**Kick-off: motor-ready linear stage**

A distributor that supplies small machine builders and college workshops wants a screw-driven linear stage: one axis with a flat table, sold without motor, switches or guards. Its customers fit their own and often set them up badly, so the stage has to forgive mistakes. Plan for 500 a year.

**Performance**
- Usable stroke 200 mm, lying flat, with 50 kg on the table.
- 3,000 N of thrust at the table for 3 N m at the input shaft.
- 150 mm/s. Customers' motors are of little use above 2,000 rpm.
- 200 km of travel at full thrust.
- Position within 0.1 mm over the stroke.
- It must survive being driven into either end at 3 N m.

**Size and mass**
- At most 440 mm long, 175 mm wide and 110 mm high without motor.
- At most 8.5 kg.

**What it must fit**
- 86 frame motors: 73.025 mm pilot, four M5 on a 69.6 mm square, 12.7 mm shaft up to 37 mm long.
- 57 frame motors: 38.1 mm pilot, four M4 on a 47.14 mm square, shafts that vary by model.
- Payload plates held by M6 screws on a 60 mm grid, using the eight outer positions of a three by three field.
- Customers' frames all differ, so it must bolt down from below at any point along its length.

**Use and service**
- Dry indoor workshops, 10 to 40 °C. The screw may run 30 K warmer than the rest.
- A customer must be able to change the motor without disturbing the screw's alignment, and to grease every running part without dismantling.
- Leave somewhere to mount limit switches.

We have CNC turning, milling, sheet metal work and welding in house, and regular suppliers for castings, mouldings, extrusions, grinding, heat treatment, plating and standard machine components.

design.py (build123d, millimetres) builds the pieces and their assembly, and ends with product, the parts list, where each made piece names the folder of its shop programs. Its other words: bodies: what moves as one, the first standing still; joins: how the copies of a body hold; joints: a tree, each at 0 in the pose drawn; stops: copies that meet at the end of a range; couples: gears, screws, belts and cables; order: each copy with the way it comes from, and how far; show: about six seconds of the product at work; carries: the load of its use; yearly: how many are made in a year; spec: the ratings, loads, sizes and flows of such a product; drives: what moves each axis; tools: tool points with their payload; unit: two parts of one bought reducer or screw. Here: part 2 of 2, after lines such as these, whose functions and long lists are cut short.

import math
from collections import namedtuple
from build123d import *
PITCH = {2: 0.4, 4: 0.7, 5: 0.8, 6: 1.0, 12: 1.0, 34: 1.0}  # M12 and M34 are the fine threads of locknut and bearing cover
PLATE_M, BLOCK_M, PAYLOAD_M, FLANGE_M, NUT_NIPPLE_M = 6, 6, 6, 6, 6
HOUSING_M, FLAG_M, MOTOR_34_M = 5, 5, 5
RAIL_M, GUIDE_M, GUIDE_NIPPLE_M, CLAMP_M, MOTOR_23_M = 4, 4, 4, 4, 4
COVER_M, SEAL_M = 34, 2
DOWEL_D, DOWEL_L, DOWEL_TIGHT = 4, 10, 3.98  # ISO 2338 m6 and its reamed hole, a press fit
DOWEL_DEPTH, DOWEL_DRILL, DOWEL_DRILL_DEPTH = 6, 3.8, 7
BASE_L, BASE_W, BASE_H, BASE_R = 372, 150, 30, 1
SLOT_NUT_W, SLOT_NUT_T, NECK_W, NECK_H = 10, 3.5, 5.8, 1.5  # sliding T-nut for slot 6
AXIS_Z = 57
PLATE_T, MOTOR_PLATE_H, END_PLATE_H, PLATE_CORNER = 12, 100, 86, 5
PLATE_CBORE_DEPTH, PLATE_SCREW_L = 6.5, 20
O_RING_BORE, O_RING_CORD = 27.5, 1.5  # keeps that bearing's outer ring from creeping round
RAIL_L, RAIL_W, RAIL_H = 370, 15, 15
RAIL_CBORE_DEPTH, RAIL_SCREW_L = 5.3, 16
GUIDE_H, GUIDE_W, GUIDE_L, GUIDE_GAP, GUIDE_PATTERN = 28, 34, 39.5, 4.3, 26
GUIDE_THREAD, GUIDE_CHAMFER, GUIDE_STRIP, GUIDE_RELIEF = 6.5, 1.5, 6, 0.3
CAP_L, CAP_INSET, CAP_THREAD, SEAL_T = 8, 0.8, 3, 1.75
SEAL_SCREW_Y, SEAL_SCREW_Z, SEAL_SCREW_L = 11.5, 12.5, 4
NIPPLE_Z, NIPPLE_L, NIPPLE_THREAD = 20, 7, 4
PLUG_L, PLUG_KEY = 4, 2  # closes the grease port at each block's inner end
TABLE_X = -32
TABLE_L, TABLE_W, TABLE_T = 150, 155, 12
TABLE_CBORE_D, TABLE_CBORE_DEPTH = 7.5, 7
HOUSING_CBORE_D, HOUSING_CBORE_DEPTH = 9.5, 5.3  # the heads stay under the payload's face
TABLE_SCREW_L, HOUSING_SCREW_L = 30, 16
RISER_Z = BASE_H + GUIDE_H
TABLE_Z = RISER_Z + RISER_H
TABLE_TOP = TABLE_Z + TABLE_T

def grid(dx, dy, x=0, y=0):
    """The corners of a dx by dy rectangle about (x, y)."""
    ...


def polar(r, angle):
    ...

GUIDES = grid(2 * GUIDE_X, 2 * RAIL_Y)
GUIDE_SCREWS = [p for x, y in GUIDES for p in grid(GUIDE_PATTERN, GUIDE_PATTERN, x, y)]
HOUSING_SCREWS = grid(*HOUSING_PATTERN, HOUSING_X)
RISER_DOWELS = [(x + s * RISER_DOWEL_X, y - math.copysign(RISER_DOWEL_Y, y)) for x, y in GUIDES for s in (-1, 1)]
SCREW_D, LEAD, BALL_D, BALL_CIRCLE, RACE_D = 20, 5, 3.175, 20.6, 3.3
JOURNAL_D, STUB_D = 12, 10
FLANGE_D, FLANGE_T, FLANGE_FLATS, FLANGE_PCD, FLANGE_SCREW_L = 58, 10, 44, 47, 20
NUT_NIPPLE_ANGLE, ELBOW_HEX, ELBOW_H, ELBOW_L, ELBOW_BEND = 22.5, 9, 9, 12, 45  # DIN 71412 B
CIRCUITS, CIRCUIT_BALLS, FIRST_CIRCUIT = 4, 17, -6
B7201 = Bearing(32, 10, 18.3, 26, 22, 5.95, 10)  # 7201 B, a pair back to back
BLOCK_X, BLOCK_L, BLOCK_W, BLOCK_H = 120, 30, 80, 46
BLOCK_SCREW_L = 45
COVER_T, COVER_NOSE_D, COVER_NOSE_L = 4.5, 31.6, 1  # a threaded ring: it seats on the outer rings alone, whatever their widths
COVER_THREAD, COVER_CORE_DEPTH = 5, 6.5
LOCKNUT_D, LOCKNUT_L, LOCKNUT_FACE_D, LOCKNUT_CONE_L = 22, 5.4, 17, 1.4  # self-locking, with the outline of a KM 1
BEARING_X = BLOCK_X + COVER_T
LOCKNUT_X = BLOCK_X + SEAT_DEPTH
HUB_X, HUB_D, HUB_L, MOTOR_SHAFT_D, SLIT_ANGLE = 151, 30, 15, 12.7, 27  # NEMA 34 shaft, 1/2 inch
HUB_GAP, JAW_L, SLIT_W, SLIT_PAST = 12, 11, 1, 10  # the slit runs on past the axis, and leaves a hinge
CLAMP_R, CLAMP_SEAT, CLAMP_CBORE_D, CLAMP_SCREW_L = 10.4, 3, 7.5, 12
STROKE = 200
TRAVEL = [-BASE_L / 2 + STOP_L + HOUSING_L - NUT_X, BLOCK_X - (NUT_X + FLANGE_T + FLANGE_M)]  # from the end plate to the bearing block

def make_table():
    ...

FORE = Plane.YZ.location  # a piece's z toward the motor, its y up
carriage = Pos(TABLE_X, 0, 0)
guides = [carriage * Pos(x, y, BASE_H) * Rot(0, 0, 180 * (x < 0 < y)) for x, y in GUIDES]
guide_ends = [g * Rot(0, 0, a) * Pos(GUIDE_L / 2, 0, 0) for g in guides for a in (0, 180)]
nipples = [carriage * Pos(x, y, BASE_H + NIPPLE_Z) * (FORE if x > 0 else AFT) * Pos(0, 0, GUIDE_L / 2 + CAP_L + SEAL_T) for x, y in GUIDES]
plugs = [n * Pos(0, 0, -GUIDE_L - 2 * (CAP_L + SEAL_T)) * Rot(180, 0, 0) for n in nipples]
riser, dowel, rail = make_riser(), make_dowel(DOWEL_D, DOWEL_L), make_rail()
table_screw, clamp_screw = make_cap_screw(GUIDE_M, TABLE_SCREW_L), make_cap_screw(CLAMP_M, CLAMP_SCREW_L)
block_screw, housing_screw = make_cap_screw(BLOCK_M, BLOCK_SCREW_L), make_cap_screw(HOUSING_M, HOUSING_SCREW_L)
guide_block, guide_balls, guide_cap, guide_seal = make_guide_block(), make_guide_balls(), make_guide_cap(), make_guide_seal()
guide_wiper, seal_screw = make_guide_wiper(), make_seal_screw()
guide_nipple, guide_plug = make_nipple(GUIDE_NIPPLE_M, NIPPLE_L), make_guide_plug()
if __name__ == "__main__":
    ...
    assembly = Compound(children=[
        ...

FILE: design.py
        *[e * Pos(CAP_L, 0, 0) * guide_seal for e in guide_ends],  # Guide seal
        *[e * Pos(CAP_L + SEAL_T, s * SEAL_SCREW_Y, SEAL_SCREW_Z) * FORE * seal_screw for e in guide_ends for s in (-1, 1)],  # Seal screw
        *[g * Rot(0, 0, a) * guide_wiper for g in guides for a in (0, 180)],  # Guide wiper
        *[n * guide_nipple for n in nipples],  # Guide nipple
        *[p * guide_plug for p in plugs],  # Guide plug
        *[carriage * Pos(x, y, RISER_Z) * Rot(0, 0, 180 * (y > 0)) * riser for x, y in GUIDES],  # Riser
        *[carriage * Pos(x, y, TABLE_Z - DOWEL_DEPTH) * dowel for x, y in RISER_DOWELS],  # Dowel
        carriage * Pos(0, 0, TABLE_Z) * make_table(),  # Table-1
        *[carriage * Pos(x, y, TABLE_TOP - TABLE_CBORE_DEPTH) * table_screw for x, y in GUIDE_SCREWS],  # Table screw
        *[carriage * Pos(x, y, TABLE_TOP - HOUSING_CBORE_DEPTH) * housing_screw for x, y in HOUSING_SCREWS],  # Housing screw
    ])


# ---------------------------------------------------------------- product
def copies(name, first, last=None):
    """Copies 1 to first, or first to last."""
    return [f"{name}-{k}" for k in (range(first, last + 1) if last else range(1, first + 1))]


def made(folder, material="aluminium 6061-T6", finish="black anodised", **more):
    return {"folder": folder, "material": material, "finish": finish, **more}


def part_of(unit, finish, grams, material="bearing steel 100Cr6", **more):
    return {"bought": unit, "finish": finish, "material": material, "grams": grams, **more}


def cap_screw(m, length, finish="blackened steel"):
    return {"bought": f"ISO4762 M{m}x{length}", "finish": finish}


def thread(d, start, end, male=False):
    return {"male": male, "d": d, "pitch": PITCH[d], "from": list(start), "to": list(end)}


def guide_unit(k):
    """All parts of guide block k."""
    parts = (("Guide block", 1), ("Guide balls", 4), ("Guide cap", 2), ("Guide seal", 2), ("Seal screw", 4), ("Guide wiper", 2), ("Guide plug", 1), ("Guide nipple", 1))
    return [c for name, n in parts for c in copies(name, n * (k - 1) + 1, n * k)]


def bearing_unit(kind, k):
    return [f"{kind} bearing {p}-{k}" for p in ("outer ring", "inner ring", "balls")] + copies(f"{kind} bearing seal", 2 * k - 1, 2 * k)


def put(names, way=None, travel=None):
    return {"put": names, **({"from": list(way), "travel": travel} if way else {})}


BALL_SCREW = "ground ball screw SFU2005 C5, ends machined, with flanged nut preloaded 300 N by oversize balls"
GUIDE = "linear guide block, size 15 square, 34 x 59"
COUPLING = "jaw coupling 30 x 42, 7.5 N m, open-centre spider, clamp hubs bored 12.7 and 10 with a 15 x 6 counterbore"
FIXED = "angular contact ball bearing 7201 B 2RS, 40 degrees, 12 x 32 x 10, C 7.4 kN, C0 3.55 kN, flush ground for a light preload in pairs"
FLOATING = "deep groove ball bearing 6001 2RS, 12 x 28 x 8"
UP, DOWN, FRONT, BACK = (0, 0, 1), (0, 0, -1), (1, 0, 0), (-1, 0, 0)
NUT_UNIT = ["Ball nut-1", "Nut nipple-1", *copies("Deflector", CIRCUITS), *copies("Nut balls", CIRCUITS), *copies("Nut wiper", 2)]
COUPLING_UNIT = ["Screw hub-1", "Spider-1", "Motor hub-1"]
PAYLOAD, TORQUE, EFFICIENCY = 50, 3, 0.9  # kg on the table, N m at the coupling
THRUST = round(2 * math.pi * EFFICIENCY * TORQUE * 1000 / LEAD, -2)  # 3400 N, with the motor stalled
TURNS = -360 / LEAD  # degrees of the right-handed screw for each mm toward the motor

# The stage is sold as a bare axis: no motor, switch, cable or board. Its builder adds limit switches, guards and, upright, a brake,
# and sets the driver's current to 3 N m at most.
# The thrust passes from the table through housing, nut, screw, bearing pair and block into the base; its moment, 112 N m at the table's top,
# goes through the guides.
# - Bearing pair: at 3000 N one 7201 B has P = 0.57 x 3000 N and lasts 81 million turns (400 km), the nut 49 million; at rest it bears 13 kN.
# - Block: four M6 at 7.5 kN hold 4.5 kN by friction (0.15), and keep its foot closed to 150 N m; the stalled thrust tips it with 92 N m.
# - Housing: four M5 at 8 kN hold 4.8 kN by friction.
# - End plate: five M6 at 6.7 kN keep its joint closed to 150 N m; the stalled thrust on the housing's stops tips it with 143 N m.
# Tightening, N m, all with medium threadlocker: rails 2.1, table 3, hubs 3.5, housing, plates and flange 8, block 9, locknut 14, cover 30.
# Cap screws are of class 10.9 or better.
product = {
    "name": "Ball screw linear stage, 2005 screw, 200 mm stroke",
    "yearly": 500,
    "pieces": {
        "Base": made("base", "aluminium 6063-T6", "aluminium"),
        "Motor plate": made("motor_plate"),
        "End plate": made("end_plate"),
        "Table": made("table"),
        "Riser": made("riser"),
        "Bearing block": made("bearing_block", threads=[thread(COVER_M, *((k - BLOCK_L / 2, 0, AXIS_Z - BASE_H) for k in (0, COVER_THREAD)))]),
        "Bearing cover": made("bearing_cover", "steel C45", "zinc steel", threads=[thread(COVER_M, (0, 0, 0), (0, 0, COVER_NOSE_L - COVER_T), True)]),
        "Block nut": made("block_nut", "steel C45", "zinc steel"),
        "Nut housing": made("nut_housing"),
        "Locknut": part_of("self-locking slotted bearing nut M12 x 1, 22 x 5.4", "blackened steel", 9, "steel C45",
                           threads=[thread(JOURNAL_D, (0, 0, 0), (0, 0, LOCKNUT_L))]),
        **{name: part_of(COUPLING, "aluminium", grams, "aluminium 6061-T6",
                         threads=[thread(CLAMP_M, (CLAMP_R, SLIT_W / 2, HUB_L / 2), (CLAMP_R, math.sqrt(HUB_D ** 2 / 4 - CLAMP_R ** 2), HUB_L / 2))])
           for name, grams in (("Screw hub", 26), ("Motor hub", 26))},
        "Spider": part_of(COUPLING, "#d8261c plastic", 3.5, "TPU"),
        "Ball screw": part_of(BALL_SCREW, "chrome", 725, threads=[thread(JOURNAL_D, (0, 0, LOCKNUT_X - 2), (0, 0, HUB_X), True)]),
        "Ball nut": part_of(BALL_SCREW, "steel", 300, "case-hardening steel 16MnCr5",
                            threads=[thread(NUT_NIPPLE_M, *((*polar(FLANGE_D / 2 - k, NUT_NIPPLE_ANGLE), FLANGE_T / 2) for k in (0, NIPPLE_THREAD)))]),
        "Nut balls": part_of(BALL_SCREW, "chrome", 2.5),
        "Deflector": part_of(BALL_SCREW, "orange plastic", 0.3, "acetal (POM)"),
        "Nut wiper": part_of(BALL_SCREW, "black plastic", 0.7, "acetal (POM)"),
        "Nut nipple": part_of(BALL_SCREW, "brass", 8, "brass C360", threads=[thread(NUT_NIPPLE_M, (0, 0, 0), (0, 0, -NIPPLE_THREAD), True)]),
        "Rail": part_of("profile rail, size 15, 370 long", "polished steel", 520, "hardened shaft steel"),
        "Guide block": part_of(GUIDE, "blackened steel", 150, "case-hardening steel 16MnCr5",
                               threads=[thread(GUIDE_M, (x, y, GUIDE_H), (x, y, GUIDE_H - GUIDE_THREAD)) for x, y in grid(GUIDE_PATTERN, GUIDE_PATTERN)]),
        "Guide balls": part_of(GUIDE, "chrome", 3.5),
        "Guide cap": part_of(GUIDE, "black plastic", 5, "acetal (POM)",
                             threads=[thread(m, (CAP_L, y, z), (CAP_L - CAP_THREAD, y, z))
                                      for m, y, z in ((SEAL_M, -SEAL_SCREW_Y, SEAL_SCREW_Z), (SEAL_M, SEAL_SCREW_Y, SEAL_SCREW_Z), (GUIDE_NIPPLE_M, 0, NIPPLE_Z))]),
        "Guide seal": part_of(GUIDE, "black plastic", 1.2, "rubber NBR"),
        "Guide wiper": part_of(GUIDE, "black plastic", 0.3, "rubber NBR"),
        "Seal screw": part_of(GUIDE, "blackened steel", 0.2, "cold-heading steel C10C", threads=[thread(SEAL_M, (0, 0, 0), (0, 0, -SEAL_SCREW_L), True)]),
        "Guide nipple": part_of(GUIDE, "nickel", 1.5, "brass C360", threads=[thread(GUIDE_NIPPLE_M, (0, 0, 0), (0, 0, -NIPPLE_THREAD), True)]),
        "Guide plug": part_of(GUIDE, "blackened steel", 0.3, "cold-heading steel C10C", threads=[thread(GUIDE_NIPPLE_M, (0, 0, 0), (0, 0, -PLUG_L), True)]),
        **{f"{kind} bearing {p}": part_of(unit, finish, g, material)
           for kind, unit, grams in (("Fixed", FIXED, (17, 10, 9, 0.6)), ("Floating", FLOATING, (9, 7, 4, 0.5)))
           for g, (p, finish, material) in zip(grams, (("outer ring", "steel", "bearing steel 100Cr6"), ("inner ring", "steel", "bearing steel 100Cr6"),
                                                       ("balls", "chrome", "bearing steel 100Cr6"), ("seal", "black rubber", "rubber NBR")))},
        "Circlip": part_of("circlip DIN 471 12 x 1", "blackened steel", 0.6, "spring steel", flexible=True),
        "Slot nut": part_of(f"sliding T-nut M{RAIL_M} for slot 6, 10 x 10 x 5", "zinc steel", 2.9, "mild steel S235",
                            threads=[thread(RAIL_M, (0, 0, NECK_H), (0, 0, -SLOT_NUT_T))]),
        "Plate screw": cap_screw(PLATE_M, PLATE_SCREW_L),
        "Rail screw": cap_screw(RAIL_M, RAIL_SCREW_L),
        "Table screw": cap_screw(GUIDE_M, TABLE_SCREW_L),
        "Clamp screw": cap_screw(CLAMP_M, CLAMP_SCREW_L),
        "Block screw": cap_screw(BLOCK_M, BLOCK_SCREW_L),
        "Housing screw": cap_screw(HOUSING_M, HOUSING_SCREW_L, "zinc steel"),
        "Flange screw": cap_screw(FLANGE_M, FLANGE_SCREW_L),
        "O-ring": {"bought": f"ORING {O_RING_BORE}x{O_RING_CORD}", "material": "rubber NBR"},
        "Dowel": {"bought": f"ISO2338 {DOWEL_D}x{DOWEL_L}"},
    },
    "bodies": {
        "frame": ["Base-1"],
        "screw": ["Ball screw-1", *copies("Fixed bearing inner ring", 2), "Floating bearing inner ring-1", "Circlip-1", "Locknut-1",
                  *COUPLING_UNIT, *copies("Clamp screw", 2)],
        "carriage": ["Table-1", *copies("Riser", 4), *copies("Dowel", 8), *copies("Table screw", 16), *copies("Housing screw", 4), "Nut housing-1",
                     *copies("Flange screw", 6), *NUT_UNIT, *[c for k in range(1, 5) for c in guide_unit(k)]],
    },
    "joins": [
        *[[d, "Table-1", "press"] for d in copies("Dowel", 8)],
        *[[f"Dowel-{2 * k - (y < 0)}", f"Riser-{k}", "press"] for k, (x, y) in enumerate(GUIDES, 1)],  # the risers at +y are turned round
        *[[n, "Base-1", "rests"] for n in copies("Slot nut", 13, 18)],
        *[["O-ring-1", c, "press"] for c in ("End plate-1", "Floating bearing outer ring-1")],
        *[[w, "Ball nut-1", "press"] for w in copies("Nut wiper", 2)],
        ["Circlip-1", "Ball screw-1", "snap"],
        ["Screw hub-1", "Ball screw-1", "clamp"],
        ["Spider-1", "Screw hub-1", "press"],
        ["Spider-1", "Motor hub-1", "press"],
    ],
    "joints": [
        {"name": "screw", "type": "hinge", "on": "frame", "moves": "screw", "at": [BEARING_X + B7201.t, 0, AXIS_Z], "axis": [1, 0, 0],
         "range": [TRAVEL[1] * TURNS, TRAVEL[0] * TURNS]},
        {"name": "table", "type": "slide", "on": "frame", "moves": "carriage", "at": [TABLE_X, 0, BASE_H + RAIL_H], "axis": [1, 0, 0], "range": TRAVEL},
    ],
    "couples": [{"follows": "table", "drive": "screw", "ratio": 1 / TURNS, "between": ["Ball nut-1", "Ball screw-1"], "unit": True}],
    "stops": [{"joint": "table", "at": TRAVEL[0], "between": ["Nut housing-1", "End plate-1"]},
              {"joint": "table", "at": TRAVEL[1], "between": ["Flange screw-2", "Bearing block-1"]}],
    "drives": [],
    "tools": [{"on": "Table-1", "at": [TABLE_X, 0, TABLE_TOP], "payload_kg": PAYLOAD}],
    "carries": [{"on": ["Table-1"], "newtons": 10 * PAYLOAD}],
    # Nothing that carries the screw is pinned: block, end plate, nut and motor plate are each brought into line, in that order, and then tightened.
    "order": [
        put(["Base-1"]),
        put(copies("Slot nut", 12) + copies("Block nut", 2), FRONT, BASE_L),
        *[put([n], FRONT, 90) for n in copies("Slot nut", 13, 18)],
        # Rail-1 is pushed against a setting bar that lies on the base's milled side, Rail-2 against a spacer bar on Rail-1.
        put(copies("Rail", 2), UP, 30),
        put(copies("Rail screw", 12), UP, 30),
        *[put(guide_unit(k), BACK, 260) for k in (2, 3, 1, 4)],
        {"group": "drive", "steps": [
            put(["Ball screw-1", *NUT_UNIT]),
            put(["Nut housing-1"], BACK, 170),
            put(copies("Flange screw", 6), FRONT, 30),  # finger tight
            {"group": "block", "steps": [
                put(["Bearing block-1"]),
                put(bearing_unit("Fixed", 2), BACK, 40),
                put(bearing_unit("Fixed", 1), BACK, 30),
                put(["Bearing cover-1"], BACK, 15),
            ]},
            put(["@block"], FRONT, 60),
            put(["Locknut-1"], FRONT, 30),  # in service its socket passes through the motor plate, with only the coupling off
            put(bearing_unit("Floating", 1), BACK, 20),
            put(["Circlip-1"], BACK, 15),
        ]},
        # The block is set by gauge from Rail-1 and from the base's end.
        put(["@drive"], UP, 60),
        put(copies("Block screw", 4), UP, 60),
        # The end plate pilots on the floating bearing, and is tightened when a dial gauge on a guide block finds the screw parallel within 0.03.
        {"group": "far end", "steps": [put(["End plate-1"]), put(["O-ring-1"], FRONT, 15)]},
        put(["@far end"], BACK, 30),
        put(copies("Plate screw", 6, 10), BACK, 30),
        # Dowels and risers are pressed on at the bench, so that the table comes down as one piece, flat on the guide blocks.
        {"group": "top", "steps": [put(["Table-1"]), put(copies("Dowel", 8), DOWN, 15), put(copies("Riser", 4), DOWN, 20)]},
        put(["@top"], UP, 40),
        put(copies("Table screw", 16), UP, 40),
        put(copies("Housing screw", 4), UP, 25),  # then the flange screws are tightened, with the table at the far end
        # The motor plate is centred by a setting sleeve on the drive stub.
        put(["Motor plate-1"], FRONT, 30),
        put(copies("Plate screw", 5), FRONT, 30),
        # The coupling stops on the stub's shoulder. The motor's shaft slides into the slack hub, which is clamped through the key slot
        # once the motor is bolted down; the hub's back is then 5 from a NEMA 34 flange.
        {"group": "coupling", "steps": [
            put(COUPLING_UNIT),
            put(["Clamp screw-1"], (0, *polar(1, SLIT_ANGLE - 90)), 25),
            put(["Clamp screw-2"], (0, *polar(1, SLIT_ANGLE + 180)), 25),
        ]},
        put(["@coupling"], FRONT, 55),
    ],
    "show": [
        {"move": {"screw": -70 * TURNS}, "seconds": 1.3},
        {"move": {"screw": (STROKE - 70) * TURNS}, "seconds": 3},
        {"move": {"screw": 0}, "seconds": 2},
    ],
    "spec": {
        "size": [BASE_L + 2 * PLATE_T, TABLE_W, MOTOR_PLATE_H],
        "grams": 7500,
        "mates": [["Motor plate-1", "NEMA 34"], ["Motor plate-1", "NEMA 23"], ["Table-1", "M6"]],  # NEMA 23 needs a hub bored for its shaft
        "work": [{"drive": "screw", "by": "motor", "out": "table", "travel": STROKE, "newtons": 3000, "rated": 1000 * TORQUE}],
        "loads": [{"on": "Table-1", "newtons": 10 * PAYLOAD, "way": list(DOWN)}, {"joint": "screw", "newton_metres": TORQUE},
                  *[{"on": "Table-1", "newtons": THRUST, "way": list(way)} for way in (FRONT, BACK)]],
    },
}
